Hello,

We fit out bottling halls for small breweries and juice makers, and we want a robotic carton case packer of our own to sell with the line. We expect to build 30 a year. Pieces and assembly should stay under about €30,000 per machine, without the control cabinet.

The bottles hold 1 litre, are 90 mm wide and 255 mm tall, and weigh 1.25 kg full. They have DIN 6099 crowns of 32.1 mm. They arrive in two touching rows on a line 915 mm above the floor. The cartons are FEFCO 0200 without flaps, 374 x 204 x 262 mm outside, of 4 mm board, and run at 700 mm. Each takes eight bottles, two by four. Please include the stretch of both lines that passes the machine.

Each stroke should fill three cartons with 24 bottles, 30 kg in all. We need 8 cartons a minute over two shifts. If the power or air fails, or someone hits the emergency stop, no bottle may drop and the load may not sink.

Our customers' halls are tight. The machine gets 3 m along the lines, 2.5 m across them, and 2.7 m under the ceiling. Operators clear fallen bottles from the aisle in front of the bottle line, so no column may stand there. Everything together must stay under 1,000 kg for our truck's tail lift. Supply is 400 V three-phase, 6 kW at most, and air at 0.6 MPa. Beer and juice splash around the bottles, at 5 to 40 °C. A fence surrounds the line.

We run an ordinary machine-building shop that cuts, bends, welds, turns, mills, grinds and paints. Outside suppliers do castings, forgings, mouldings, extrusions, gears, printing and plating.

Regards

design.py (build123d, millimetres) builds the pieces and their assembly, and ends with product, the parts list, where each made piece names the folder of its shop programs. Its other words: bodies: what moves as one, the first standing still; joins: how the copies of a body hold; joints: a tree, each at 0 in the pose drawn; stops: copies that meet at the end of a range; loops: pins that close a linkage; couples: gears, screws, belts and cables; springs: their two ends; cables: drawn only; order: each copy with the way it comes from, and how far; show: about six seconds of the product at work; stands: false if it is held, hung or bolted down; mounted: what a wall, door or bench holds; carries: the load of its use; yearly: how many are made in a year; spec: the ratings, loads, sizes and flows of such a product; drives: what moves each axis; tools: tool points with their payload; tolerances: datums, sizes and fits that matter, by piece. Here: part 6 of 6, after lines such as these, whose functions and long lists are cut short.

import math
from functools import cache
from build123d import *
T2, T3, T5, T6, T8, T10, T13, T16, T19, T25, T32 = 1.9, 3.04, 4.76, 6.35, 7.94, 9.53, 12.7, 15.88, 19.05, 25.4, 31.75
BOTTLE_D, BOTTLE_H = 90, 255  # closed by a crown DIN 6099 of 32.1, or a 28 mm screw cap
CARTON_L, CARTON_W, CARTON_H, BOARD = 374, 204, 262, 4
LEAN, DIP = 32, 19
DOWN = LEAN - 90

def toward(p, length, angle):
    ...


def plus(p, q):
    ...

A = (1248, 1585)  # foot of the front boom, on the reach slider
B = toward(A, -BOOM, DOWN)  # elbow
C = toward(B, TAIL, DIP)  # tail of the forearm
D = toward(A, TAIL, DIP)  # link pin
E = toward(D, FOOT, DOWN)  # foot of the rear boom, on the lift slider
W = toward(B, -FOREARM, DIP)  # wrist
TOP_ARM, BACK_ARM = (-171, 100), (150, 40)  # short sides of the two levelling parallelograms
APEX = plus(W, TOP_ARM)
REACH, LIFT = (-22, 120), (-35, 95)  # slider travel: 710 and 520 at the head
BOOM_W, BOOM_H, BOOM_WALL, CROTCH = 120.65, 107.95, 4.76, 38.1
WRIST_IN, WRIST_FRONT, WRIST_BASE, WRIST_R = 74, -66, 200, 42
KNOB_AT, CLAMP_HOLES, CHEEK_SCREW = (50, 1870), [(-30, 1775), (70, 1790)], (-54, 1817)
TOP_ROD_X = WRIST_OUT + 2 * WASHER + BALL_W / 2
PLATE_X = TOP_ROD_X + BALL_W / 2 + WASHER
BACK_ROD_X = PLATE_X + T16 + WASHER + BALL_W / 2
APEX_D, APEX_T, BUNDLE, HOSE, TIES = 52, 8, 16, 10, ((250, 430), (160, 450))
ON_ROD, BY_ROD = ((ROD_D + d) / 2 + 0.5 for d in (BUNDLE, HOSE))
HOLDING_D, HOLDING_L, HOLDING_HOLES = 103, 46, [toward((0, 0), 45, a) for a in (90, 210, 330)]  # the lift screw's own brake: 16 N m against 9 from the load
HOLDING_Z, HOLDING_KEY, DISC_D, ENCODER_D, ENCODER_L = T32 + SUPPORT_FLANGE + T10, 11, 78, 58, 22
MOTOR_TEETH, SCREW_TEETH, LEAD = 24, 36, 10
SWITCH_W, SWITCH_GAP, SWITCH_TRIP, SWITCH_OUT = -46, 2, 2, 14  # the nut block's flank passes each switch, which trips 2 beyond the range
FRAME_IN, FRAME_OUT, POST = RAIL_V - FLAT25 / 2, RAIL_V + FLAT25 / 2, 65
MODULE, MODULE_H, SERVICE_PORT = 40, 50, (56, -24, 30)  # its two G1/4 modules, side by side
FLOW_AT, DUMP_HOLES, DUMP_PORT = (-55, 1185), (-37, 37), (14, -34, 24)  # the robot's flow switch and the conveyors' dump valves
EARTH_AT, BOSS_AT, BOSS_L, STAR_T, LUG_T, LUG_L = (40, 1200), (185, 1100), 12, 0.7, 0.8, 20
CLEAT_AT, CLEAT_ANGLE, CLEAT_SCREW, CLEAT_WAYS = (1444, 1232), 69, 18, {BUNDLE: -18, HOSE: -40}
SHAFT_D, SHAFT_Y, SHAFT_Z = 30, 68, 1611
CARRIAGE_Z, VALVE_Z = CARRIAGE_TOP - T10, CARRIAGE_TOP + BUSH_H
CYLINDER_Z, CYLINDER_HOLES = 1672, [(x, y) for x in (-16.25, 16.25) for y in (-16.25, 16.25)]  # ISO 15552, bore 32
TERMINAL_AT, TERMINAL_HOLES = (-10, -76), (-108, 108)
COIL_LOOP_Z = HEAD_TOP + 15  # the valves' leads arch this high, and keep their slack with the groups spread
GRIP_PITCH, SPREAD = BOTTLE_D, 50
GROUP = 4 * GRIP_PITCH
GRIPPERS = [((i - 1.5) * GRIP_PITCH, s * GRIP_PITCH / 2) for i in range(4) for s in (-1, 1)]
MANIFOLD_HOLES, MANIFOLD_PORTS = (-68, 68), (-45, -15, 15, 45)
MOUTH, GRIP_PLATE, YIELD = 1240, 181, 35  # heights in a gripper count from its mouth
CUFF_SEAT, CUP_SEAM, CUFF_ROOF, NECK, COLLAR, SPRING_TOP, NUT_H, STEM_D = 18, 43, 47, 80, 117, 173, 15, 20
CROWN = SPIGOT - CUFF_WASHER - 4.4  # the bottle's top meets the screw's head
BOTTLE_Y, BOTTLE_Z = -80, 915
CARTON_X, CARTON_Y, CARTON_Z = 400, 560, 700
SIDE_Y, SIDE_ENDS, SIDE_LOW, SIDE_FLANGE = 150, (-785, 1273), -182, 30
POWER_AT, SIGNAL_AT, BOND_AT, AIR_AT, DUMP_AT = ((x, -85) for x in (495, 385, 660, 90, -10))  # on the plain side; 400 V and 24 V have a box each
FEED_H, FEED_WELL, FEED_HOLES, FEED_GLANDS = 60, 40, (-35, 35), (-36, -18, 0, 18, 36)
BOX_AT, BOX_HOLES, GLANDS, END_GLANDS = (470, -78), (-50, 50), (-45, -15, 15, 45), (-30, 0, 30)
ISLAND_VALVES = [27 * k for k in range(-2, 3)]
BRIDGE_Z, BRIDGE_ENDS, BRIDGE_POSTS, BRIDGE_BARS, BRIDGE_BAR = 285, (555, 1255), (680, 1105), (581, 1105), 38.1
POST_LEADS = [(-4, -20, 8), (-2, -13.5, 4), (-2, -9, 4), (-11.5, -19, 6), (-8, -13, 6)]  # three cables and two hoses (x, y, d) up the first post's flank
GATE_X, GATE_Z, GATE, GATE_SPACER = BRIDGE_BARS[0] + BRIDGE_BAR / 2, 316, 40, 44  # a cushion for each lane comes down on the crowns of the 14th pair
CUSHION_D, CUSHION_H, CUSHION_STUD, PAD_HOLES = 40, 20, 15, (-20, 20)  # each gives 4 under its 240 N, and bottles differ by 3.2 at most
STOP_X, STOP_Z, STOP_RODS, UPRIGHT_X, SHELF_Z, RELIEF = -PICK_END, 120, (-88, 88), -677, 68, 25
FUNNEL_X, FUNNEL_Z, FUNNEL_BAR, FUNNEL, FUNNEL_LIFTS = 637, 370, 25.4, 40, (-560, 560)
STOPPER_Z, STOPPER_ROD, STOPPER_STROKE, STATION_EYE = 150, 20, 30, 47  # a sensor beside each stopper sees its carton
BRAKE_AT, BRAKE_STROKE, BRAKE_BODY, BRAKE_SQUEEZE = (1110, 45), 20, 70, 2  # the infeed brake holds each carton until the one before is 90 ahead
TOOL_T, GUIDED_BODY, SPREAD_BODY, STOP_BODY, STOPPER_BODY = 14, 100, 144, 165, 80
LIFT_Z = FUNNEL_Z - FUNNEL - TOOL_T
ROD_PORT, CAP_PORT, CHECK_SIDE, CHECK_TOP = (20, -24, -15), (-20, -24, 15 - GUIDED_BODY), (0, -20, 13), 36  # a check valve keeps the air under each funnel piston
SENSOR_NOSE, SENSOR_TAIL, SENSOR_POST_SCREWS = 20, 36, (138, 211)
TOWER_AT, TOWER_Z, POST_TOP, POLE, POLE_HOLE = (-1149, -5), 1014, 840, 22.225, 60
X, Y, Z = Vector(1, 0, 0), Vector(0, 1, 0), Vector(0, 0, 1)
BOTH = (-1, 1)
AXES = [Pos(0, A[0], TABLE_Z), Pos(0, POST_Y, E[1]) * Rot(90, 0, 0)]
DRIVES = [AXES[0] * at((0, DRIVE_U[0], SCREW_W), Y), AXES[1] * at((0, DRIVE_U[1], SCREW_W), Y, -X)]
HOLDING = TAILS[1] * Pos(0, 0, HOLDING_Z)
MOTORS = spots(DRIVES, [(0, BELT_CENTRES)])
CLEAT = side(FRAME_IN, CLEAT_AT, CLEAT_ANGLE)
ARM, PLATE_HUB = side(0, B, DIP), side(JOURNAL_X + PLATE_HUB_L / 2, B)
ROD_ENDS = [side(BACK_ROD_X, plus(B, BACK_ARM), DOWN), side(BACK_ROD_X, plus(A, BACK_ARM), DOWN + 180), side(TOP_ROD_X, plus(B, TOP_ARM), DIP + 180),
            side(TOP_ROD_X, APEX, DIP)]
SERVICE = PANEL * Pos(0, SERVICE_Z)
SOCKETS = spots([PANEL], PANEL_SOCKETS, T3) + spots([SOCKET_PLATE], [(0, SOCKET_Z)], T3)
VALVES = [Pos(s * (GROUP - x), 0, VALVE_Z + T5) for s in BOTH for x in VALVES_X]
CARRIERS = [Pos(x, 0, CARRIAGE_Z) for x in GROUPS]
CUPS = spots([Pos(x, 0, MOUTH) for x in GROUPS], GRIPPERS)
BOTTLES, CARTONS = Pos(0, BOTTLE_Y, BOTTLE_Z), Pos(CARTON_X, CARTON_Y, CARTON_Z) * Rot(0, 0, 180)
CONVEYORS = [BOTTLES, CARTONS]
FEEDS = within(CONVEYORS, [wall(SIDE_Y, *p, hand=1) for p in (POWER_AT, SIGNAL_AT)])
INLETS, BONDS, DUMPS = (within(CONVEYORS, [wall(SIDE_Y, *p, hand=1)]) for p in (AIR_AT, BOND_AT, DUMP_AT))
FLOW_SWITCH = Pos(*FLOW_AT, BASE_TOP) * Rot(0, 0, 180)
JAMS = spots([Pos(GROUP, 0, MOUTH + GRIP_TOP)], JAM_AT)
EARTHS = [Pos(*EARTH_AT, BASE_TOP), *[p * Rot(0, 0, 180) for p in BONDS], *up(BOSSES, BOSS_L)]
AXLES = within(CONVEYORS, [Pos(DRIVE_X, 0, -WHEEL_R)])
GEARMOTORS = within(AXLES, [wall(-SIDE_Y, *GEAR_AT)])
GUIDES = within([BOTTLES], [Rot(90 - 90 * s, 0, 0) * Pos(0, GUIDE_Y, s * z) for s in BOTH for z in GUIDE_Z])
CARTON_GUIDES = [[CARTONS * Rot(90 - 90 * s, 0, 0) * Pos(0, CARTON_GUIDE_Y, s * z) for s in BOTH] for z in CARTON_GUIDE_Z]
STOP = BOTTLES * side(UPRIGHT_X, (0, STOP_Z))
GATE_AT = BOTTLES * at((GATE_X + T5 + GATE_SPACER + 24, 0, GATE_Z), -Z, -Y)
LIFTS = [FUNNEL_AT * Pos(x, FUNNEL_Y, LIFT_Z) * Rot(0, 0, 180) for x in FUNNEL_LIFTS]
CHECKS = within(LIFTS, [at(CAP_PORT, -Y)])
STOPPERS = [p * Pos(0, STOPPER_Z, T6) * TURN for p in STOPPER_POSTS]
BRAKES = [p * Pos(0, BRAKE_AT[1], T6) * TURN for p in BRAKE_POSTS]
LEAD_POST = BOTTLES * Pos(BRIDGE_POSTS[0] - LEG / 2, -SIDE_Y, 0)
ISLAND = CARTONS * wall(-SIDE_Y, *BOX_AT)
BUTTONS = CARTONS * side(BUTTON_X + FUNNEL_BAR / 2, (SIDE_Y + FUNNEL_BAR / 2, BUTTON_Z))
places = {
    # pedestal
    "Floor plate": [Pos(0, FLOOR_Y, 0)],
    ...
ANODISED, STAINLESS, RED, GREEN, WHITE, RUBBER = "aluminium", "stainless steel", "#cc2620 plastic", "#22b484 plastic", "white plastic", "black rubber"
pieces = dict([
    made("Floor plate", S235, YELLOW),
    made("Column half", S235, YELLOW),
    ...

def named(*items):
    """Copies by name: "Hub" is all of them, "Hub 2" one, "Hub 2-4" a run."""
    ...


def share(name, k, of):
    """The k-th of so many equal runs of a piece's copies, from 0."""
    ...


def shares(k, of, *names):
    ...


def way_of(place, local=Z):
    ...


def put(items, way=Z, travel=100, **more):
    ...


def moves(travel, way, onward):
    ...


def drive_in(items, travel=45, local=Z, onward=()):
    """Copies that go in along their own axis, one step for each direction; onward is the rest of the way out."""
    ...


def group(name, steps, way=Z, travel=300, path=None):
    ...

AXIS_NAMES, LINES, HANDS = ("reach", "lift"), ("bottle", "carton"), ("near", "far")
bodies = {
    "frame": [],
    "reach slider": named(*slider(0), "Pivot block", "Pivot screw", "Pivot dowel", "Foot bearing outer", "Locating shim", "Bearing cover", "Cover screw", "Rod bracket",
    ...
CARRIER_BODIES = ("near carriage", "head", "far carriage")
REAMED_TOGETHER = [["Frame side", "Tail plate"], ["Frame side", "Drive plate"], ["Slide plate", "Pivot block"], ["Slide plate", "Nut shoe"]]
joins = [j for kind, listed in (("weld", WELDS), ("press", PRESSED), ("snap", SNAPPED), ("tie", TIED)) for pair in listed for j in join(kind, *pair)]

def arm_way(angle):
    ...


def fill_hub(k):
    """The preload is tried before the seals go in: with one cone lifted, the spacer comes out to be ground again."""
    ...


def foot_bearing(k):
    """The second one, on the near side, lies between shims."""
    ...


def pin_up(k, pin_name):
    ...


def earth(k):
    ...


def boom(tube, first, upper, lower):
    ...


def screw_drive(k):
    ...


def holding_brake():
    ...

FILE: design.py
def frame_plates():
    """The dowels' holes are drilled and reamed when all the screws are tight."""
    plates = [step for k in (1, 2) for step in group(f"drive plate {k}", [*put(f"Drive plate {k}"), *drive_in(f"Jack lug {k}", 30)], X)]
    return [*put("Frame side 1", X), *plates, *put("Tail plate", X), *put("Frame side 2", X), *drive_in("Frame screw", 50), *put("Frame base", -Z),
            *drive_in("Frame foot screw"), *drive_in("Frame dowel")]


def buffers():
    posts = [(f"Buffer post {k}", 16) for k in (1, 2)] + [(f"Tail post {k}", 32) for k in range(1, 7)]
    return [step for k, (place, (post, travel)) in enumerate(zip(places["Buffer"], posts), 1)
            for step in group(f"buffer {k}", [*put(f"Buffer {k}"), *drive_in(post, 45, -Z)], way_of(place), travel)]


def jack(k):
    return group(f"jack {k + 1}", [*put(f"Jack screw {k + 1}"), *drive_in(f"Jack nut {k + 1}", 40, -Z)], way_of(DRIVES[k], -Y), 36)


def servo(k, *path):
    n, away = k + 1, [Y * (-100, 400)[k]]
    return [{"put": named(f"Servo case {n}", f"Servo rotor {n}"), "path": [list(p) for p in path]}, *drive_in(share("Servo screw", k, 2)),
            *drive_in(share("Servo washer", k, 2), 16, onward=away), *drive_in(share("Servo nut", k, 2), 16, onward=away)]


def belt_stage(k):
    n, along = k + 1, Vector(way_of(AXES[k], Y))
    away = [X * 75, Vector(way_of(AXES[k])) * (300, -400)[k]]
    return [*drive_in(f"Screw key {n}", 10, onward=away), *drive_in(f"Motor key {n}", 10, onward=away), *put(f"Screw pulley {n}, Motor pulley {n}", -along, 30),
            *drive_in(f"Pulley set screw {n}, Pulley set screw {n + 2}", 42, onward=away),
            {"put": named(f"Timing belt {n}"), "in_place": "wound"}]  # endless: walked over the flanges with the servo slid inward, then jacked tight


def rod(name, n):
    ends = [step for hand, place in zip(("Rod", "Left"), ROD_ENDS[2 * n - 2:])
            for step in group(f"{hand.lower()} end {n}", [*put(f"{hand} eye {n}, {hand} ball {n}"), *drive_in(f"{hand} lock nut {n}")], way_of(place, -X), 40)]
    return [*put(name), *ends]


def housing_half(k, front):
    out = X * BOTH[k]
    steps = [*put(front), *put(f"{HANDS[k].title()} cap", out, 200), *put(f"Housing back {k + 1}", Y), *drive_in(share("Housing spacer", k, 2), 30, -Z),
             *drive_in(f"Earth boss {k + 1}"), *earth(k + 4)]
    return [*group(f"{HANDS[k]} housing", steps, out, 650), *drive_in(share("Housing screw", k, 2))]


def hung_plate(k, plate):
    return [*put(plate), *put(share("Hanger", k, 3), -Z), *drive_in(share("Hanger top screw", k, 3)), *put(share("Manifold", k, 3), -Z, 160),
            *drive_in(share("Manifold screw", k, 3))]


def spread_carriage(k):
    return [*hung_plate(2 * k, f"Carriage plate {k + 1}"), *put(share("Bush block", k, 2)), *put(f"Valve deck {k + 1}"), *drive_in(share("Block screw", k, 2), 80)]


def end_plate(k):
    return [*put(f"End plate {k + 1}"), *drive_in(share("Shaft flange", k, 2)), *drive_in(share("Flange bolt", k, 2))]


def gripper_set(k):
    ways = (("Stem bush", -Z), ("Gripper spring", -Z), ("Stem", -Z), ("Stem nut", Z), ("Air fitting", Z), ("Bell seal", -Z), ("Bell", -Z), ("Cuff", -Z),
            ("Cuff washer", -Z), ("Cuff screw", -Z), ("Mouth ring", -Z))
    steps = [*put(f"Gripper plate {k + 1}"), *[step for name, way in ways for step in put(share(name, k, 3), way)]]
    steps += drive_in(share("Stem set screw", k, 3), 30)
    if k == 2:
        steps += [*put("Jam sensor"), *drive_in("Jam sensor screw", 20, onward=[X * 40])]
    return [*group(f"gripper set {k + 1}", steps, -Z, 60), *drive_in(share("Hanger foot screw", k, 3))]


def head():
    steps = [*put("Deck"), *put("Wrist dowel"), *put("Long beam"), *put("Nut strip 1-2", X, 700), *drive_in("Deck screw"), *put("Slot nut 1, Slot nut 8", -X),
             *put("Slot nut 4, Slot nut 5", X)]
    for k, nuts in enumerate((("Slot nut 2", "Slot nut 7"), ("Slot nut 3", "Slot nut 6"))):
        steps += group(f"cross beam {k + 1}", [*put(f"Cross beam {k + 1}"), *put(f"Nut strip {k + 3}", Y, 230), *put(nuts[0], -Y), *put(nuts[1], Y)], X * BOTH[k], 60)
    steps += [*put("Corner bracket"), *drive_in("Corner screw")]
    for k in range(2):
        web = [*put(f"Centre web {k + 1}"), *drive_in(f"Spread cylinder {k + 1}, Spread piston {k + 1}"), *drive_in(share("Cylinder screw", k, 2)),
               *drive_in(f"Piston nut {2 * k + 1}"), *drive_in(f"Piston washer {2 * k + 1}")]
        steps += [*group(f"spreader {k + 1}", web, -Z, 60), *drive_in(share("Web top screw", k, 2))]
    shafts = [*end_plate(1), *put("Guide shaft", -X), *drive_in("Shaft bolt 3-4"), *group("far carriage", spread_carriage(1), -X, 1000)]
    steps += [*put("Terminal box", -Z), *drive_in("Terminal screw", 20), *group("shafts", shafts, X, 1100), *drive_in("End plate bolt 6-10"),
              *group("near carriage", spread_carriage(0), -X, 320), *group("near end", end_plate(0), -X, 40), *drive_in("Shaft bolt 1-2, End plate bolt 1-5"),
              *drive_in("Piston washer 2, Piston washer 4", 15), *drive_in("Piston nut 2, Piston nut 4", 15), *put("Grip valve, Grip valve coil", Z, 140),
              *put("Spread valve, Spread valve coil", Z, 140), *drive_in("Valve screw", 15),
              *group("centre carrier", hung_plate(1, "Centre plate"), -Z, 60), *drive_in("Web foot screw")]
    return steps + [step for k in range(3) for step in gripper_set(k)]


def conveyor_frame(k):
    n, legs, rows = k + 1, ("Long leg", "Short leg")[k], ("1-3", "4-5")[k]
    across = Vector(way_of(CONVEYORS[k], Y))
    return [*put(f"Leg tie {rows}"), *put(legs), *put(("Foot plate 1-6", "Foot plate 7-10")[k], -Z, 20), *put(f"Drive side {n}, Plain side {n}"),
            *put(", ".join(shares(k, 2, "Return rod", "Bed bearer")), X, 1700), *put(f"Motor plate {n}", -across), *drive_in(share("Guard stud", k, 2))]


def conveyor_drive(k, box, box_screw):
    n, across, along = k + 1, Vector(way_of(CONVEYORS[k], Y)), Vector(way_of(CONVEYORS[k], X))
    shaft = [*put(f"Drive shaft {n}"), *put(share("Slat key", k, 2))]
    feet, bars, nuts = ("1-6", "7-10")[k], named(share("Cross bar", k, 2)), named(share("Bed nut", k, 2))
    return [*put(f"Foot nut {feet}", -Z, 20), *put(f"Levelling foot {feet}", -Z, 80), {"put": bars[:4], **moves(40, -Z, [along * 1500])},
            {"put": bars[4:], **moves(1500, along, [])}, *drive_in(share("Cross bar bolt", k, 2)), *drive_in(box), *drive_in(box_screw, 20),
            *drive_in(share("Feed box", k, 2)), *drive_in(share("Feed box screw", k, 2), 20), *drive_in(f"Power socket {k + 3}, Signal socket {k + 5}, Air inlet {k + 2}"),
            *drive_in(f"Socket nut {k + 8}", 45, -Z), *drive_in(f"Dump valve {n}", 30), *drive_in(share("Dump valve screw", k, 2), 20),
            *drive_in(share("Dump valve nut", k, 2), 36, onward=[Z * -300]), *earth(k + 2), *drive_in(f"Earth nut {n}"),
            *put(f"Chain bed {n}", along, 1950), *drive_in(share("Bed washer", k, 2), 20), *drive_in(share("Bed screw", k, 2), 30),
            *[{"put": nuts[j::2], **moves(20, -Z, [across * -30 * s, Z * -300])} for j, s in enumerate(BOTH)],
            *put(f"Idler spindle {n}, Idler drum {n}", along, 200), *drive_in(share("Idler washer", k, 2)), *drive_in(share("Idler bolt", k, 2)),
            *put(share("Slat sprocket", k, 2), -Z, 200), *group(f"{LINES[k]} shaft", shaft, -across, 430),
            *drive_in(share("Sprocket set screw", k, 4), 62, onward=[along * 110, Z * 400]),
            *drive_in(", ".join(shares(k, 2, "Bearing housing", "Bearing insert")), 80), *drive_in(share("Bearing bolt", k, 2)),
            *drive_in(share("Bearing nut", k, 2), 36, onward=[Z * -300]), *drive_in(share("Insert set screw", k, 2)),
            *put(f"Gearmotor case {n}, Gearmotor shaft {n}", across, 80), *drive_in(share("Gearmotor washer", k, 2)), *drive_in(share("Gearmotor bolt", k, 2)),
            *drive_in(f"Guard back {n}"),
            *put(f"Sprocket key {n}, Motor key {n + 2}", Z, 10),
            *put(f"Big sprocket {n}, Small sprocket {n}", -across), *drive_in(f"Sprocket set screw {n + 4}, Sprocket set screw {n + 6}", 20),
            {"put": named(f"Roller chain {n}", share("Slat chain", k, 2)), "in_place": "threaded"},
            *drive_in(share("Dead plate spacer", k, 2), 20), *put(f"Dead plate {n}", along), *drive_in(share("Dead plate screw", k, 2), 32),
            *drive_in(share("Dead plate nut", k, 2), 20),
            *drive_in(share("Guard spacer", k, 2)), *group(f"{LINES[k]} guard", [*put(f"Guard rim {n}"), *drive_in(f"Guard face {n}")], -across, 70),
            *drive_in(share("Guard screw", k, 2), 75)]


def guide(name, steps, first, last, place):
    studs = f"{first}-{last}"
    steps = [*steps, *drive_in(f"Guide stud {studs}"), *drive_in(f"Guide inner nut {studs}", 50)]
    return [*group(name, steps, path=[Vector(way_of(place, -Y)) * 36, X * 2100]), *drive_in(f"Guide outer nut {studs}", 30)]


def bottle_conveyor():
    steps = [*conveyor_frame(0), *drive_in("Guide post"), *put("Cable duct, Bridge post 1, End post", -Y), *put("Bridge post 2-3", Y), *put("Bridge beam"),
             *put("Bridge bar"), *drive_in("Beam washer"), *drive_in("Beam bolt"), *drive_in("Beam nut", 20, onward=[X * -140]), *drive_in("End post screw"),
             *put("Lane divider, Neck guide", -X, 1900), *put("Gate bracket", X),
             *put("End wall", -X), *put("Side brace"), *group("stop bracket", [*put("Stop bracket"), *put("Stop gusset")]),
             *conveyor_drive(0, "Junction box", "Junction box screw")]
    for k in range(4):
        steps += guide(f"bottle guide {k + 1}", [*put(f"Guide rail {k + 1}"), *put(f"Guide strip {k + 1}", X, 1800), *drive_in(f"Guide screw {k + 1}")],
                       3 * k + 1, 3 * k + 3, GUIDES[k])
    gate = [*put("Guided cylinder 1, Gate slide"), *drive_in("Gate pad"), *drive_in("Pad screw"), *drive_in("Cushion 1-2")]
    return steps + [*drive_in("Rod bush"), *drive_in("Bush clip", 20), *put("Stop cylinder, Stop piston", -X, 150), *drive_in("Stop cylinder screw"),
                    *put("Stop rod", -X, 160), *put("Stop plate", Z, 200), *drive_in("Stop plate screw", 22),
                    *drive_in("Throttle, Filter regulator"), *drive_in("Regulator screw"), *group("gate", gate, Z, 200), *put("Gate spacer 1, Gate spacer 3", Z, 120),
                    *put("Gate spacer 2, Gate spacer 4", Z, 120), *drive_in("Gate screw", 65), *drive_in("Bottle sensor"),
                    {"put": named("Post tie", "Top tie"), "in_place": "tied"}]


def carton_conveyor():
    steps = [*conveyor_frame(1), *drive_in("Carton post, Lift bracket, Brake post"), *put("Button post, Sensor post", -Y), *put("Stopper post, Pin socket", Y),
             *conveyor_drive(1, "Valve island", "Island screw"), *put("Stopper cylinder, Stopper rod", Y), *drive_in("Brake cylinder, Brake rod", 100, -Z),
             *drive_in("Stopper screw", 30, onward=[Z * 400]), *drive_in("Cushion 3-4", 20), *drive_in("Carton sensor, Grommet 2"), *drive_in("Post plug, Sensor post screw")]
    for k, name in enumerate(("Carton rod 1", "Carton rod 2", "Carton rail", "Long carton rail")):
        steps += guide(f"carton guide {k + 1}", put(name), 2 * k + 13, 2 * k + 14, CARTON_GUIDES[k // 2][k % 2])
    tongues = [*put("Funnel bar 3-4"), *put("Tongue bar"), *put("End bar"), *drive_in("Tongue, End tongue", 20), *drive_in("Tongue screw, End tongue screw", 20)]
    funnel = [*put("Funnel rail"), *put("Funnel end"), *put("Funnel pin", -Z), *drive_in("Funnel corner", 30), *drive_in("Funnel corner screw", 50),
              *drive_in("Funnel corner nut", 20), *put("Funnel bar 1-2"), *put("Funnel stud", Z, 130), *put("Funnel nut 1-4"), *put("Funnel nut 5-8", -Z),
              *put("Funnel nut 9-12", -Z),
              *group("tongues", tongues, -Z, 380), *put("Funnel nut 13-16", -Z, 20), *drive_in("Tube plug 1-4", 20), *drive_in("Tube plug 5-12", 20)]
    return steps + [*put("Guided cylinder 2-3, Funnel slide", -Y), *drive_in("Lift cylinder screw"), *group("funnel", funnel, Z, 350), *drive_in("Funnel screw"),
                    *drive_in("Check valve"), *drive_in("Button box, Stop button"), *drive_in("Button box screw")]


def robot():
    pedestal = [*put("Floor plate"), *put("Column half 1", X), *put("Column half 2", -X), *put("Gusset"), *put("Top plate")]
    panel = [*put("Socket panel"), *drive_in("Air inlet 1, Power socket 1-2, Signal socket 1-3"), *drive_in("Socket nut 1-6", 30, -Z)]
    frame = [*frame_plates(), *jack(0), *jack(1), *drive_in("Flow switch", 30), *drive_in("Flow switch screw", 20),
             *put("Cable cleat", -X, 60), *drive_in("Cleat screw"), *earth(1), *drive_in("Housing stay"), *drive_in("Stay screw"), *drive_in("Rail"),
             *drive_in("Rail screw"), *put("Rail carriage 1, Rail carriage 3", -Y), *put("Rail carriage 2, Rail carriage 4", Y, 250),
             *put("Rail carriage 5, Rail carriage 7", Z, 370), *put("Rail carriage 6, Rail carriage 8", Z, 250), *servo(0, Y * 100, X * -300), *screw_drive(1),
             *holding_brake(), *servo(1, Z * 25, Y * 12, Z * 740), *screw_drive(0), *drive_in("Tail support screw", 30), *belt_stage(0), *belt_stage(1),
             *drive_in("Pulley cap", 10, onward=[X * 75, Y * 400]), *drive_in("Pulley cap screw", 80), *buffers(), *drive_in("Limit switch", 60)]
    reach = [*put("Slide plate 1"), *put("Rod bracket", X), *foot_bearing(0), *foot_bearing(1), *drive_in("Pivot screw"), *drive_in("Pivot dowel", 45, -Z),
             *drive_in("Foot ring", 20, -Z)]
    lift = [*put("Slide plate 2"), *put("Lug web", -Y), *put("Hub 5", -Y), *fill_hub(4)]
    link = [*put("Link web"), *put("Hub 1", -arm_way(DIP)), *put("Hub 4", arm_way(DIP)), *fill_hub(0), *fill_hub(3)]
    forearm = [*put("Forearm side 1"), *put("Hub 2-3, Hub 6", -X), *put("Forearm top, Forearm bottom", -X), *put("Forearm side 2", -X), *fill_hub(1), *fill_hub(2),
               *fill_hub(5), *drive_in("Cable trough"), *drive_in("Trough screw")]
    wrist = [*put("Wrist base"), *put("Wrist cheek, Near wrist cheek"), *put("Wrist front"), *put("Apex collar"), *put("Apex pin", -X, 240), *drive_in("Apex cap"),
             *drive_in("Apex screw, Cheek screw"), *put("Rod washer 4", X), *put("Rod washer 5", X)]
    plate = [*put("Plate hub"), *put("Elbow plate", X), *drive_in("Plate circlip 1"), *put("Plate spacer", -X), *drive_in("Plate circlip 2"),
             *drive_in("Plate bearing outer, Plate bearing inner")]
    socket = [*put("Socket plate"), *drive_in("Signal socket 4"), *drive_in("Socket nut 7", 30, -Z)]
    front = [*boom("Front tube", 1, "Front cheek 1-2", "Front cheek 3-4"), *group("link", link, arm_way(DOWN), 120)]
    return [*pedestal, *group("socket panel", panel, Y, 40), *drive_in("Panel screw"), *drive_in("Service unit"), *drive_in("Service unit screw"),
            *group("drive frame", frame), *drive_in("Base bolt"),
            *group("lift slider", lift, Z, 400), *drive_in("Carriage screw 17-32, Shoe screw 5-8"), *drive_in("Shoe dowel 3-4"), *group("reach slider", reach),
            *drive_in("Carriage screw 1-16, Shoe screw 1-4"), *drive_in("Shoe dowel 1-2"),
            *group("front boom", front), *pin_up(0, "Foot pin"), *group("rear boom", boom("Rear tube", 3, "Tail cheek", "Foot cheek"), -arm_way(DOWN), 400),
            *pin_up(4, "Pin 3"), *pin_up(3, "Pin 2"),
            *group("forearm", forearm, -arm_way(DOWN), 300), *pin_up(1, "Elbow pin"), *pin_up(2, "Pin 1"), *group("wrist", wrist, -Y), *pin_up(5, "Wrist pin"),
            *group("top rod", rod("Top rod", 2), X, 60), *drive_in("Stud nut 4", 25), *drive_in("Rod stud 3", 60, -Z), *put("Rod washer 3", X, 40),
            *group("elbow plate", plate, X, 80), *drive_in("Journal cap"), *drive_in("Journal bolt"), *drive_in("Stud nut 3", 25),
            *put("Rod washer 1", X, 10), *put("Rod washer 2", -X, 10), *group("upright rod", rod("Upright rod", 1), arm_way(LEAN), 600),
            *drive_in("Rod stud 1-2", 60, -Z), *drive_in("Stud nut 1-2", 20, onward=[arm_way(LEAN) * 300]),
            *group("head", head(), -Z, 80), *drive_in("Wrist bolt"), *group("wrist socket", socket, -Y, 40), *drive_in("Socket plate screw"),
            *drive_in("Air distributor"),
            {"put": named("Long tie", "Cable tie"), "in_place": "tied"}, *housing_half(0, "Housing front"), *housing_half(1, "Housing brow"), *drive_in("Side screw")]


tower = [*put("Tower foot"), *put("Tower post"), *put("Post cap"), *put("Tower pole"), *drive_in("Grommet 1"),
         *put("Tower body, Green lens, Amber lens, Red lens, Tower cap"), *drive_in("Tower set screw")]
order = [*robot(), *group("carton conveyor", carton_conveyor(), X, 2400), *group("bottle conveyor", bottle_conveyor(), X, 2400), *group("tower light", tower, -X)]


# ---------------------------------------------------------------- motion
def hinge(name, on, moves, point, x=0):
    return {"name": name, "type": "hinge", "on": on, "moves": moves, "at": [x, *point], "axis": [1, 0, 0]}


def spindle_joint(name, place, axis=Z):
    return {"name": name, "type": "hinge", "on": "frame", "moves": name, "at": list(place.position), "axis": list(way_of(place, axis))}


def slide(name, on, moves, place, axis, travel, **more):
    return {"name": name, "type": "slide", "on": on, "moves": moves, "at": list(place.position), "axis": list(axis), "range": list(travel), **more}


OVER_CARTONS, SPREAD_OUT = {"reach": CARTON_Y / 5}, {f"{hand} spread": SPREAD for hand in HANDS}
joints = [
    slide("reach", "frame", "reach slider", AXES[0], Y, REACH),
    slide("lift", "frame", "lift slider", AXES[1], Z, LIFT, after={**OVER_CARTONS, **SPREAD_OUT}),
    hinge("front boom", "reach slider", "front boom", A), hinge("link", "front boom", "link", A), hinge("elbow", "front boom", "forearm", B),
    hinge("rear boom", "lift slider", "rear boom", E), hinge("wrist", "forearm", "head", W), hinge("elbow plate", "front boom", "elbow plate", B, PLATE_X),
    hinge("upright rod", "reach slider", "upright rod", plus(A, BACK_ARM), BACK_ROD_X), hinge("top rod", "elbow plate", "top rod", plus(B, TOP_ARM), TOP_ROD_X),
    *[slide(f"{hand} spread", "head", f"{hand} carriage", Pos(s * GROUP, 0, SHAFT_Z), X * s, (0, SPREAD)) for s, hand in zip(BOTH, HANDS)],
    *[slide(f"gripper {k + 1}", CARRIER_BODIES[k // 8], f"gripper {k + 1}", cup * Pos(0, 0, GRIP_PLATE), Z, (0, YIELD)) for k, cup in enumerate(CUPS)],
    *[spindle_joint(f"{axis} {part}", where[k]) for k, axis in enumerate(AXIS_NAMES) for part, where in (("screw", DRIVES), ("rotor", MOTORS))],
    *[j for k, line in enumerate(LINES) for j in (spindle_joint(f"{line} shaft", AXLES[k], -Y), spindle_joint(f"{line} pinion", GEARMOTORS[k]),
        spindle_joint(f"{line} idler", places["Idler drum"][k]))],
    slide("end stop", "frame", "end stop", STOP, -X, (0, RELIEF)), slide("gate", "frame", "gate", GATE_AT, -Z, (0, GATE)),
    slide("funnel", "frame", "funnel", LIFTS[0], -Z, (0, FUNNEL)),
    *[slide(f"stopper {k}", "frame", f"stopper {k}", place, way_of(place, -Z), (0, STOPPER_STROKE)) for k, place in enumerate(STOPPERS, 1)],
    *[slide(f"brake {k}", "frame", f"brake {k}", place, way_of(place, -Z), (0, BRAKE_STROKE)) for k, place in enumerate(BRAKES, 1)]]
loops = [{"between": list(pair), "at": [x, *point], "axis": [1, 0, 0]} for pair, point, x in (
    (("rear boom", "forearm"), C, 0), (("link", "rear boom"), D, 0), (("upright rod", "elbow plate"), plus(B, BACK_ARM), BACK_ROD_X),
    (("top rod", "head"), APEX, TOP_ROD_X))]
couples = [
    *[{"follows": f"{axis} screw", "drive": axis, "ratio": -360 / LEAD, "between": [f"{axis.title()} screw-1", f"Ball nut-{k}"], "unit": True}
      for k, axis in enumerate(AXIS_NAMES, 1)],
    *[{"follows": f"{axis} rotor", "drive": f"{axis} screw", "between": [f"Motor pulley-{k}", f"Screw pulley-{k}"], "belt": f"Timing belt-{k}"}
      for k, axis in enumerate(AXIS_NAMES, 1)],
    *[{"follows": f"{line} pinion", "drive": f"{line} shaft", "between": [f"Small sprocket-{k}", f"Big sprocket-{k}"], "belt": f"Roller chain-{k}"}
      for k, line in enumerate(LINES, 1)],
    *[{"follows": f"{line} idler", "drive": f"{line} shaft", "between": [f"Idler drum-{k}", f"Slat sprocket-{n}"], "belt": f"Slat chain-{n}"}
      for k, line in enumerate(LINES, 1) for n in (2 * k - 1, 2 * k)]]
drives = [
    # 9.55 N m x 36 / 24 on a lead of 10, at 0.85; 2000 rpm
    *[{"joint": axis, "by": [f"Servo case-{k}", f"Servo rotor-{k}"], "rated": 7600, "peak": 19000, "speed": 222, "brake": True} for k, axis in enumerate(AXIS_NAMES, 1)],
    # cylinders at 0.6 MPa, on the rod's side
    *[{"joint": f"{hand} spread", "by": [f"Spread cylinder-{k}", f"Spread piston-{k}"], "rated": 410, "peak": 480, "speed": 200} for k, hand in enumerate(HANDS, 1)],
    {"joint": "end stop", "by": ["Stop cylinder-1", "Stop piston-1"], "rated": 980, "peak": 1170, "speed": 200},
    {"joint": "gate", "by": ["Guided cylinder-1", "Gate slide-1"], "rated": 360, "peak": 480, "speed": 200},
    {"joint": "funnel", "by": ["Guided cylinder-2", "Funnel slide-1"], "rated": 360, "peak": 480, "speed": 200},  # one of its two cylinders
    *[{"joint": f"stopper {k}", "by": [f"Stopper cylinder-{k}", f"Stopper rod-{k}"], "rated": 250, "peak": 270, "speed": 200} for k in (1, 2, 3)],
    *[{"joint": f"brake {k}", "by": [f"Brake cylinder-{k}", f"Brake rod-{k}"], "rated": 230, "peak": 250, "speed": 200} for k in (1, 2)],
    *[{"joint": f"{line} shaft", "by": [f"Gearmotor case-{k}", f"Gearmotor shaft-{k}"], "rated": 66, "peak": 130, "speed": 270} for k, line in enumerate(LINES, 1)]]


# ---------------------------------------------------------------- cables and hoses
BLACK, BLUE, POWER, SIGNAL, WRAP, EARTH = RUBBER, "#1468c0 plastic", "orange plastic", "grey plastic", "#8c8c90 plastic", "green plastic"


def lead(d, finish, *legs):
    """Each leg is a body and the corners that it carries. Corners are rounded; the first of a leg is the free loop from the body before."""
    corners = [(body, Vector(p)) for body, *points in legs for p in points]
    runs = [b - a for (_, a), (_, b) in zip(corners, corners[1:])]
    room = [run.length * (0.97 if k in (0, len(runs) - 1) else 0.5) for k, run in enumerate(runs)]
    ways = [run.normalized() for run in runs]
    through = [(*corners[0], ways[0])]
    for k, (body, corner) in enumerate(corners[1:-1]):
        reach = min(room[k], room[k + 1], 14 * d)
        through += [(corners[k][0], corner - ways[k] * reach, ways[k]), (body, corner + ways[k + 1] * reach, ways[k + 1])]
    through = [p for p, q in zip(through, [None, *through]) if q is None or (p[1] - q[1]).length > 0.1] + [(*corners[-1], ways[-1])]
    return {"d": d, "finish": finish, "through": [[body, list(p), list(way)] for body, p, way in through]}


def local(place, *points):
    return [(place * Pos(p)).position for p in points]


def riser(socket, y, dx=0, dz=0):
    """From the back of a panel socket forward to where the lead rises in the column."""
    start = local(SOCKETS[socket], (-dx, dz, -22))[0]
    return [start, (start.X, y, start.Z)]


def switch_lead(k):
    """Up the column, out by the frame's window and along its flank to a limit switch."""
    y, out, end = 1385 + 8 * k, -FRAME_OUT - SWITCH_OUT - 22, local(places["Limit switch"][k], (0, 0, SWITCH_OUT))[0]
    return lead(4.5, BLACK, ("frame", *riser(1, 1500 + 20 * k, 7 * k - 12, 11), (-80, y, 950), (-80, y, 1190), (out, y, 1190), (out, end.Y - 12 * k + 12, 1300),
                             (out, end.Y, end.Z), end))


def holding_lead(d, finish, socket, y, case, angle, z):
    """Out by the frame's window, up its flank and over its top, behind the rear boom's way, to the side of the holding brake or its encoder."""
    out, run = -FRAME_OUT - 18, HOLDING.position.Y + y
    bend, end = local(HOLDING, *[(*toward((0, 0), case / 2 + stub, angle), z) for stub in (20, 0)])
    return lead(d, finish, ("frame", *riser(socket, 1560, 11, 9), (-80, 1368 + y, 950), (-80, 1368 + y, 1240 - y), (out, 1368 + y, 1240 - y), (out, run, 1240 - y),
                            (out, run, end.Z - 80), (out, bend.Y, end.Z + 25), bend, end))


def gland(k, drop):
    return local(places["Junction box"][0], (GLANDS[k], -69, 24), (GLANDS[k], -69 - drop, 24))


def feed(k, n, low):
    """From a gland of a feed box straight down."""
    return local(FEEDS[k], (FEED_GLANDS[n], -69, 24), (FEED_GLANDS[n], low - POWER_AT[1], 24))


def air_port(place, way, out):
    x, y, z = DUMP_PORT
    return local(place, (way * x, y, z), (way * x, y - out, z))

def service_hose():
    """From the service unit's outlet down to the plug of the robot's air inlet."""
    x, y, z = SERVICE_PORT
    outlet, inlet = local(SERVICE, (-x, y, z), (-x - 70, y, z), (-x - 70, y - 180, 150)), local(SOCKETS[0], (0, 0, 147), (0, 0, 62))
    return lead(HOSE, BLUE, ("frame", *outlet, *inlet))


def line_supply(k):
    """A conveyor's earth, motor lead and dump valve; its air comes down between the side and the chain."""
    line, (x, z), flank = CONVEYORS[k], AIR_AT, SIDE_Y + 24
    return [lead(4, EARTH, ("frame", *feed(2 * k, 0, -195), *local(EARTHS[k + 1], (0, 110, 12), (0, LUG_L, 3.3)))),
            lead(9, BLACK, ("frame", *feed(2 * k, 3, -270), *local(GEARMOTORS[k], (900, 0, -165), (100, 0, -165)))),
            lead(5, BLACK, ("frame", *feed(2 * k + 1, 4, -190), *local(line, (190, flank, -190)), *local(DUMPS[k], (-150, 29, 24), (-26, 29, 24)))),
            lead(8, BLUE, ("frame", *local(line, (x, SIDE_Y - 22, z), (x, 94, z), (x, 94, -225)), *air_port(DUMPS[k], -1, 106)[::-1]))]


def up_the_post(k):
    """The straight run of one of the leads that are tied to the first bridge post, and its swing round the beam."""
    x, y, _ = POST_LEADS[k]
    return local(LEAD_POST, (x, y, 215), (x - 12, y - 28, BRIDGE_Z), (x - 95, y - 28, BRIDGE_Z + BOOM_H + 35))


def bridge_lead(k, *onward):
    x, y, d = POST_LEADS[k]
    start = local(places["Junction box"][0], (84, END_GLANDS[k], 24))[0]
    return lead(d, BLACK, ("frame", start, *local(LEAD_POST, (x, y, start.Z - BOTTLE_Z)), *up_the_post(k), *onward))


def through_cleat(d):
    return local(CLEAT, (-75, 0, CLEAT_WAYS[d]), (75, 0, CLEAT_WAYS[d]))


def funnel_hoses(k):
    """To the rod side, to the check valve under the piston, and from the rod side's second port to that valve's pilot."""
    x, y, z = ROD_PORT
    ends = (local(LIFTS[k], (x, -66, z), ROD_PORT), local(CHECKS[k], CHECK_SIDE))
    hoses = []
    for port, end in enumerate(ends, 2 * k):
        start, low = local(ISLAND, (GLANDS[port], -35, 19), (GLANDS[port], -160 - 8 * port, 19))
        hoses.append(lead(6, BLUE, ("frame", start, low, (end[0].X, end[0].Y, low.Z), *end)))
    pilot = lead(4, BLUE, ("frame", *local(LIFTS[k], (-x, y, z), (-x, y - CHECK_TOP - 25, z)), *local(CHECKS[k], (0, 0, CHECK_TOP + 25), (0, 0, CHECK_TOP))))
    return [*hoses, pilot]


def stopper_hose(k, x):
    rise = 88 + 15 * k
    return lead(6, BLUE, ("frame", *local(ISLAND, (x, 35, 19), (x, rise, 19)), *local(STOPPERS[k], (0, BOX_AT[1] + rise - STOPPER_Z, -13), (0, -23.5, -13))))


def gate_hose(k, *start):
    x, y, d = POST_LEADS[3 + k]
    return lead(d, BLUE, ("frame", *start, (-740, -165 - 8 * k, 716), (590, -165 - 8 * k, 716), *local(LEAD_POST, (x, y, -205)), *up_the_post(3 + k),
                          *local(GATE_AT, (40 * k - 20, 0, -170), (40 * k - 20, 0, -GUIDED_BODY))))


def station_lead(k):
    out = 62 + 8 * k
    return lead(4, BLACK, ("frame", *local(places["Carton sensor"][k + 1], (0, 0, -SENSOR_TAIL), (0, 0, -out), (0, BOX_AT[1] - STOPPER_Z - 26, -out)),
                           *local(ISLAND, (ISLAND_VALVES[k + 1], -26, out), (ISLAND_VALVES[k + 1], -26, 42))))


def jam_lead(k):
    x, y = 20 + 30 * k, BOTH[k] * 17
    return lead(4, BLACK, ("far carriage", *local(JAMS[k], (0, 0, 34), (0, 0, 80)), (470, y, 1512), (225, y, 1512)),
                ("head", (150, -128, 1540), (x, -132, 1600), (x, -132, 1683), (x, TERMINAL_AT[1] - 22, 1683)))


def valve_port(k, y, rise=30):
    return local(VALVES[k], (0, y, 64), (0, y, 64 + rise))


def gripper_hose(k):
    x, y = GRIPPERS[k % 8]
    port, s, outer = MANIFOLD_PORTS[k % 8 // 2], math.copysign(1, y), abs(x) > GRIP_PITCH
    bow = [(port, s * 88, -11), (x, s * 84, -30), (x, y, -72)] if outer else [(port, s * 80, -11), (x, s * 72, -58)]
    return lead(6, BLUE, (CARRIER_BODIES[k // 8], *local(CARRIERS[k // 8], (port, s * 26, -11), *bow)),
                (f"gripper {k + 1}", *local(places["Air fitting"][k], (0, 0, 22), (0, 0, 4))))


def carriage_leads(k):
    s, body, grip, spread = BOTH[k], CARRIER_BODIES[2 * k], 2 * k, 2 * k + 1
    box_end, deck = TERMINAL_AT[0] + s * 98, VALVE_Z + T5
    coils = [lead(5, BLACK, ("head", (box_end, y, 1690), (s * 180, y, 1690)),
                  (body, (s * 200, y + 10, COIL_LOOP_Z), (VALVES[n].position.X, -11, COIL_LOOP_Z), *local(VALVES[n], (0, -11, 66)))) for n, y in ((grip, -68), (spread, -84))]
    drop = 205 + s * 8
    supply = lead(8, BLUE, ("head", (KNOB_AT[0] + 10, -72, KNOB_AT[1] + s * 4), (120, -90, 1860 + s * 4), (drop, -88, 1820), (drop, -90, 1700),
                            *[(150, -118, 1645), (-120, -125, 1645)][:1 - s]),
                  (body, (s * 215, -140, deck + 20), *local(VALVES[spread], (0, -140, 20), (0, -80, 20))))
    link = lead(6, BLUE, (body, *local(VALVES[spread], (s * 15, -60, 30)), *local(VALVES[grip], (-s * 15, -60, 30))))
    ports = [lead(6, BLUE, (body, *valve_port(spread, y, rise), (s * 235, 72, deck + 64 + rise)),
                  ("head", *[(s * x, 72, CYLINDER_Z) for x in way], (s * way[-1], 23.5, CYLINDER_Z))) for y, rise, way in ((-70, 76, (212, 76)), (-50, 36, (194,)))]
    return [*coils, supply, link, *ports]


ON_UPRIGHT, ON_TOP_ROD, FLOOR = ROD_ENDS[1], ROD_ENDS[2], 6
MANIFOLD_Z = CARRIAGE_Z - 10
# Supply, from the control cabinet, which stands apart and holds the isolator, a 16 A breaker for each drive, a motor protection switch for each conveyor and the 24 V fuses:
#   400 V three-phase, 6 A each (15 A peak): servo drives -> power sockets 1 and 2 -> reach and lift motors (orange, 4 x 2.5 mm2); the same leads carry 24 V, 0.9 A, from the drives' outputs to the brakes
#   24 V, 1.2 A: a second brake output of the lift's drive -> power socket 2 -> holding brake on the lift screw
#   5 V, 0.2 A: the drives' feedback inputs -> signal sockets 2 and 3 -> reach and lift encoders, and from socket 3 the holding brake's encoder (grey)
#   24 V, 4 A, controller's inputs and outputs: signal socket 1 -> four limit switches, the flow switch, and the wrapped bundle -> signal socket 4 -> terminal box ->
#     four valves' coils, the spread valves' spool monitors, two cuff pressure switches, the spread cylinders' reed switches and two jam sensors
#   400 V three-phase, 1.1 A each: two contactors -> power sockets 3 and 4 -> feed boxes 1 and 3, which hold nothing else -> the conveyors' motors
#   24 V, 2 A, a pin for each input and output: signal socket 5 -> feed box 2 -> dump valve 1, and the junction box -> valves on the filter regulator, bottle sensors,
#     reed switches of gate and end stop, tower light; signal socket 6 -> feed box 4 -> dump valve 2, infeed sensor, the funnel's reed switches, both channels of the
#     stop buttons, and the valve island -> three station sensors
#   protective earth: power sockets -> an earth screw each in the drive frame, both housing halves and both conveyors (green)
#   the stop buttons and the gate of the line's fence open the safety relay, which takes the torque off both drives, drops the contactors, lets the three brakes close,
#     and cuts the spread valves and the two dump valves, which vent the cylinders; the funnel stays up on its check valves
#   no stop and no loss of power cuts the cuffs' air: the grip valves latch, and their check valves hold it if the works' air fails
#   air, 0.6 MPa: service unit, whose valve is shut, vented and locked for maintenance -> inlet 1 -> flow switch -> distributor on the wrist -> spread valves ->
#     spread cylinders, and past those valves to the grip valves, 0.25 MPa -> manifolds -> 24 cuffs;
#     inlet 2 -> dump valve 1 -> filter regulator -> end stop and gate; inlet 3 -> dump valve 2 -> valve island -> three stoppers, infeed brake and funnel
# Interlocks: the bottle chain runs only while the gate's reed switch reads open. The head lifts only with pressure on the cuffs and under 10 l/min at the flow switch,
#   and comes down only on three cartons, with the groups spread and the funnel down; a jam sensor stops it within 10 of the stems' remaining 25, as it creeps past
#   crowns and rims at 100 mm/s. The lift's drive closes the holding brake as soon as screw and motor are half a tooth of the belt out of step.
#   The infeed brake lets one carton go at a time, and each stopper springs out once the carton ahead has passed its sensor.
cables = [
    lead(4, EARTH, ("frame", *riser(2, 1480, 12, -4), (EARTH_AT[0], 1310, 900), *local(EARTHS[0], (0, 105, 3.3), (0, LUG_L, 3.3)))),
    *[lead(4, EARTH, ("frame", *riser(3, 1575, s * 11, -6), (s * 50, 1490, 950), (s * 50, 1490, 1046), (s * 70, 1735, 1046), *local(lug, (0, 115, 3.3), (0, LUG_L, 3.3))))
      for s, lug in zip(BOTH, EARTHS[3:])],
    lead(14, POWER, ("frame", *riser(2, local(MOTORS[0], (0, 0, 150))[0].Y), *local(MOTORS[0], (0, 88, 150)))),
    lead(14, POWER, ("frame", *riser(3, local(MOTORS[1], (0, 145, 0))[0].Y), *local(MOTORS[1], (0, 145, 150), (0, 88, 150)))),
    lead(8, SIGNAL, ("frame", *riser(4, 1334), (-60, 1334, 850), *local(MOTORS[0], (0, 260, 198), (0, 82, 198)))),
    lead(8, SIGNAL, ("frame", *riser(5, 1395), *local(MOTORS[1], (60, 125, 198), (0, 125, 198), (0, 82, 198)))),
    *[switch_lead(k) for k in range(4)],
    lead(5, BLACK, ("frame", *riser(1, 1470, -12, -6), (-22, 1280, 950), (-22, 1280, 1140), *local(FLOW_SWITCH, (0, 0, 104), (0, 0, 60)))),
    holding_lead(5, BLACK, 3, -5, HOLDING_D, 165, HOLDING_L - 8), holding_lead(6, SIGNAL, 5, 5, ENCODER_D, 140, HOLDING_L + ENCODER_L / 2),
    service_hose(),
    lead(HOSE, BLUE, ("frame", *riser(0, 1400), (-41, 1290, 850), *air_port(FLOW_SWITCH, -1, 71)[::-1])),
    lead(BUNDLE, WRAP, ("frame", *riser(1, 1415), (60, 1415, 1060), *through_cleat(BUNDLE), (100, 1500, 1380)),
         ("upright rod", (112, 1560, 1620), *local(ON_UPRIGHT, (120, -ON_ROD, 0), (560, -ON_ROD, 0))),
         ("elbow plate", (138, 1040, 2298)), ("top rod", (112, 770, 2300), *local(ON_TOP_ROD, (110, -ON_ROD, 0), (520, -ON_ROD, 0))),
         ("head", (TOP_ROD_X, 120, 2076), (45, 50, 1975), *local(SOCKETS[6], (0, 0, -90), (0, 0, -22)))),
    lead(HOSE, BLUE, ("frame", *air_port(FLOW_SWITCH, 1, 121), (80, 1345, 1070), *through_cleat(HOSE), (100, 1470, 1380)),
         ("upright rod", (100, 1520, 1620), *local(ON_UPRIGHT, (150, 0, -BY_ROD), (490, 0, -BY_ROD))),
         ("forearm", (98, 995, 2205), (95, 850, 2225), *local(ARM, (-250, 105, 25), (-440, 78, 20), (-680, 68, 20))),
         ("head", (30, 70, 1945), (KNOB_AT[0], 20, KNOB_AT[1]), (KNOB_AT[0], WRIST_FRONT + 9, KNOB_AT[1]))),
    lead(10, BLACK, ("head", *local(SOCKETS[6], (0, 0, 62), (0, 0, 104)), (90, -150, 1850), (170, -82, 1795), (176, TERMINAL_AT[1], 1672),
                     (TERMINAL_AT[0] + 98, TERMINAL_AT[1], 1672))),
    *carriage_leads(0), *carriage_leads(1), jam_lead(0), jam_lead(1),
    lead(4, BLACK, ("head", (-100, -21, CYLINDER_Z), (-100, TERMINAL_AT[1] + 22, CYLINDER_Z))),
    lead(4, BLACK, ("head", (125, -21, CYLINDER_Z), (125, -60, CYLINDER_Z), (TERMINAL_AT[0] + 98, -60, CYLINDER_Z))),
    lead(8, BLUE, ("near carriage", *valve_port(0, -70, 45), (-400, 35, 1745)), ("head", (-470, 55, 1696), (-575, 55, 1696), (-552, -60, 1545)),
         ("near carriage", (-490, 0, 1520), (-GROUP, 0, 1495), (-GROUP, 0, CARRIAGE_Z - 34))),
    lead(8, BLUE, ("near carriage", (78 - GROUP, 0, MANIFOLD_Z), (120 - GROUP, 0, MANIFOLD_Z), (-230, -110, 1520)),
         ("head", (-110, -135, 1470), (0, -100, 1490), (0, 0, 1495), (0, 0, CARRIAGE_Z - 34))),
    lead(8, BLUE, ("far carriage", *valve_port(2, -70, 40), (GROUP, 40, 1749), (GROUP, 130, 1670), (GROUP, 130, 1495), (GROUP, 0, 1495), (GROUP, 0, CARRIAGE_Z - 34))),
    *[gripper_hose(k) for k in range(24)],
    *[lead(9, BLACK, ("frame", *local(box, (0, 0, FEED_H - 22), (0, 0, FEED_H - FEED_WELL)))) for box in FEEDS],
    *line_supply(0), *line_supply(1),
    lead(10, BLACK, ("frame", *feed(1, 2, -240), *gland(0, 93)[::-1])),
    lead(4, BLACK, ("frame", *gland(2, 62), (420, -138, 706), (-905, -138, 706), (-905, -120, 978), *local(STOP, (0, -57, -125), (0, -30, -125)))),
    lead(6, BLACK, ("frame", *feed(3, 3, -245), *local(CARTONS, (-320, 215, -245)), *local(BUTTONS, (0, -480, 26), (0, -48, 26)))),
    lead(5, BLACK, ("frame", *feed(3, 0, -215), *local(CARTONS, (1080, 260, -215)), *local(places["Carton sensor"][0], (0, 0, -130), (0, 0, -SENSOR_TAIL)))),
    lead(4, BLACK, ("frame", *feed(3, 1, -205), *local(LIFTS[1], (90, -30, -205 - LIFT_Z), (90, 0, -50), (56, 0, -50)))),
    *[station_lead(k) for k in range(3)],
    lead(5, BLACK, ("frame", *gland(3, 90), (478, -245, 570), (470, -245, FLOOR), (300, -100, FLOOR), (-900, -70, FLOOR), (-1000, 170, FLOOR),
                    *local(Pos(*TOWER_AT, T10), (0, 110, POLE_HOLE), (0, -6, POLE_HOLE), (0, -6, POLE_HOLE + 33), (0, 0, TOWER_Z + 25 - T10)))),
    lead(6, BLACK, ("frame", *gland(1, 48), (400, -150, 718), (-760, -150, 715), (-880, -150, 715), (-885, -110, 900), (-815, -75, 930), (-815, -75, 885))),
    bridge_lead(0, (GATE_AT.position.X, -180, 1350), (GATE_AT.position.X, -180, 1285), *local(GATE_AT, (56, 0, -54))),
    *[bridge_lead(k, *local(place, (-5 * k, -25 - 50 * k, 105), (0, 0, 105), (0, 0, 14))) for k, place in enumerate(places["Bottle sensor"], 1)],
    lead(8, BLACK, ("frame", *feed(3, 2, -230), *local(CARTONS, (440, -100, -230)), *local(ISLAND, (115, -150, 25), (115, 0, 25), (70, 0, 25)))),
    lead(8, BLUE, ("frame", *air_port(DUMPS[0], 1, 78), (-110, 10, 718), (-740, 14, 718), (-815, -42, 718), (-815, -42, 800))),
    lead(8, BLUE, ("frame", *air_port(DUMPS[1], 1, 109), *local(ISLAND, (-120, -150, 19), (-120, 0, 19), (-70, 0, 19)))),
    lead(6, BLUE, ("frame", (-815, -32, 868), (-815, 25, 868), (-885, 30, 900), *local(places["Throttle"][2], (0, 0, 85), (0, 0, 38)))),
    gate_hose(0, *local(places["Throttle"][2], (0, 0, -14), (0, 0, -40)), (-752, 25, 900), (-752, 25, 712)),
    gate_hose(1, (-825, -74, 800), (-825, -74, 712)),
    *[stopper_hose(k, ISLAND_VALVES[n]) for k, n in enumerate((0, 1, 3))],
    lead(6, BLUE, ("frame", *local(ISLAND, (ISLAND_VALVES[4], 35, 19), (ISLAND_VALVES[4], 58, 19)), *local(BRAKES[0], (0, -65, -13), (0, -23.5, -13)))),
    lead(6, BLUE, ("frame", *local(ISLAND, (60, -35, 19), (60, -125, 19)), *local(CARTONS, (1040, 175, -203)), *local(BRAKES[1], (0, -140, -13), (0, -23.5, -13)))),
    *funnel_hoses(0), *funnel_hoses(1),
    lead(6, BLUE, ("frame", (-815, -92, 840), (-815, -215, 835), (-890, -200, 910), *local(places["Throttle"][1], (0, 0, 85), (0, 0, 38)))),
    lead(6, BLUE, ("frame", (-815, -32, 840), (-815, 50, 835), (-895, 0, 920), *local(places["Throttle"][0], (0, 0, 85), (0, 0, 38)))),
    *[lead(6, BLUE, ("frame", *local(throttle, (0, 0, -14), (0, 0, -14 - out)), (x, -212, 949), (x, -212, 1090), *local(STOP, (0, 85, -z), (0, 32.5, -z))))
      for throttle, out, x, z in zip(places["Throttle"], (55, 25), (-722, -752), (13, STOP_BODY - 13))],
]


def lift_for(base):
    """The lift slider's place when bottles stand on this height, with the stems pushed in by 4."""
    return {"lift": round((MOUTH + CROWN + 4 - base - BOTTLE_H) / 4, 1)}


OVER_BOTTLES, HIGH, PICK, PLACE = {"reach": BOTTLE_Y / 5}, {"lift": LIFT[0] + 2}, lift_for(BOTTLE_Z), lift_for(CARTON_Z + 2 * BOARD)
CLAMPED = GATE_Z - TOOL_T - T19 - CUSHION_H - BOTTLE_H + 4
product = {
    "name": "Two-axis servo case packer for bottles",
    "yearly": 30,
    "pieces": pieces,
    "bodies": bodies,
    "joins": joins,
    "joints": joints,
    "loops": loops,
    "couples": couples,
    "drives": drives,
    "stops": [{"joint": f"gripper {k}", "at": at_end, "between": [f"{moving}-{k}", fixed]} for k in range(1, 25)
              for at_end, moving, fixed in ((0, "Stem nut", f"Gripper plate-{(k + 7) // 8}"), (YIELD, "Stem", f"Stem bush-{k}"))],
    "springs": [{"copy": f"Gripper spring-{k + 1}", "from": [CARRIER_BODIES[k // 8], list(cup.position + Z * SPRING_TOP)],
                 "to": [f"gripper {k + 1}", list(cup.position + Z * COLLAR)]} for k, cup in enumerate(CUPS)],
    "tools": [{"on": "Gripper plate-2", "at": [0, 0, MOUTH], "payload_kg": 30}],
    "carries": [{"on": named("Gripper plate"), "newtons": 300}],
    "cables": cables,
    "order": order,
    "tolerances": {"together": REAMED_TOGETHER},
    "show": [
        {"move": {**OVER_BOTTLES, "lift": 0, "bottle shaft": 160, "carton shaft": 160}, "seconds": 0.6},
        {"move": {**OVER_BOTTLES, **PICK, "gate": CLAMPED, "funnel": FUNNEL}, "seconds": 0.7},
        {"move": {**OVER_BOTTLES, **PICK, "end stop": RELIEF}, "seconds": 0.3},
        {"move": {**OVER_BOTTLES, **HIGH}, "seconds": 0.7},
        {"move": {**OVER_CARTONS, **HIGH, "end stop": 0, "gate": 0}, "seconds": 1.0},
        {"move": {**OVER_CARTONS, **HIGH, **SPREAD_OUT}, "seconds": 0.4},
        {"move": {**OVER_CARTONS, **PLACE, "bottle shaft": 400}, "seconds": 1.0},
        {"move": {**OVER_CARTONS, "lift": 0, "funnel": 0, "bottle shaft": 600, **{f"stopper {k}": STOPPER_STROKE for k in (1, 2, 3)}}, "seconds": 0.8},
        {"move": {"reach": 0, "lift": 0, "near spread": 0, "far spread": 0, "brake 1": BRAKE_STROKE, "brake 2": BRAKE_STROKE, "bottle shaft": 850,
                  "carton shaft": 430}, "seconds": 1.0}],
    "stands": False,  # anchored to the floor, inside the line's fence
    "mounted": named("Floor plate", "Levelling foot", "Tower foot"),
    "spec": {"grams": 780000, "volts": 400, "watts": 6000, "loads": [{"in": "Bell-1", "bar": 2.5}]},
}
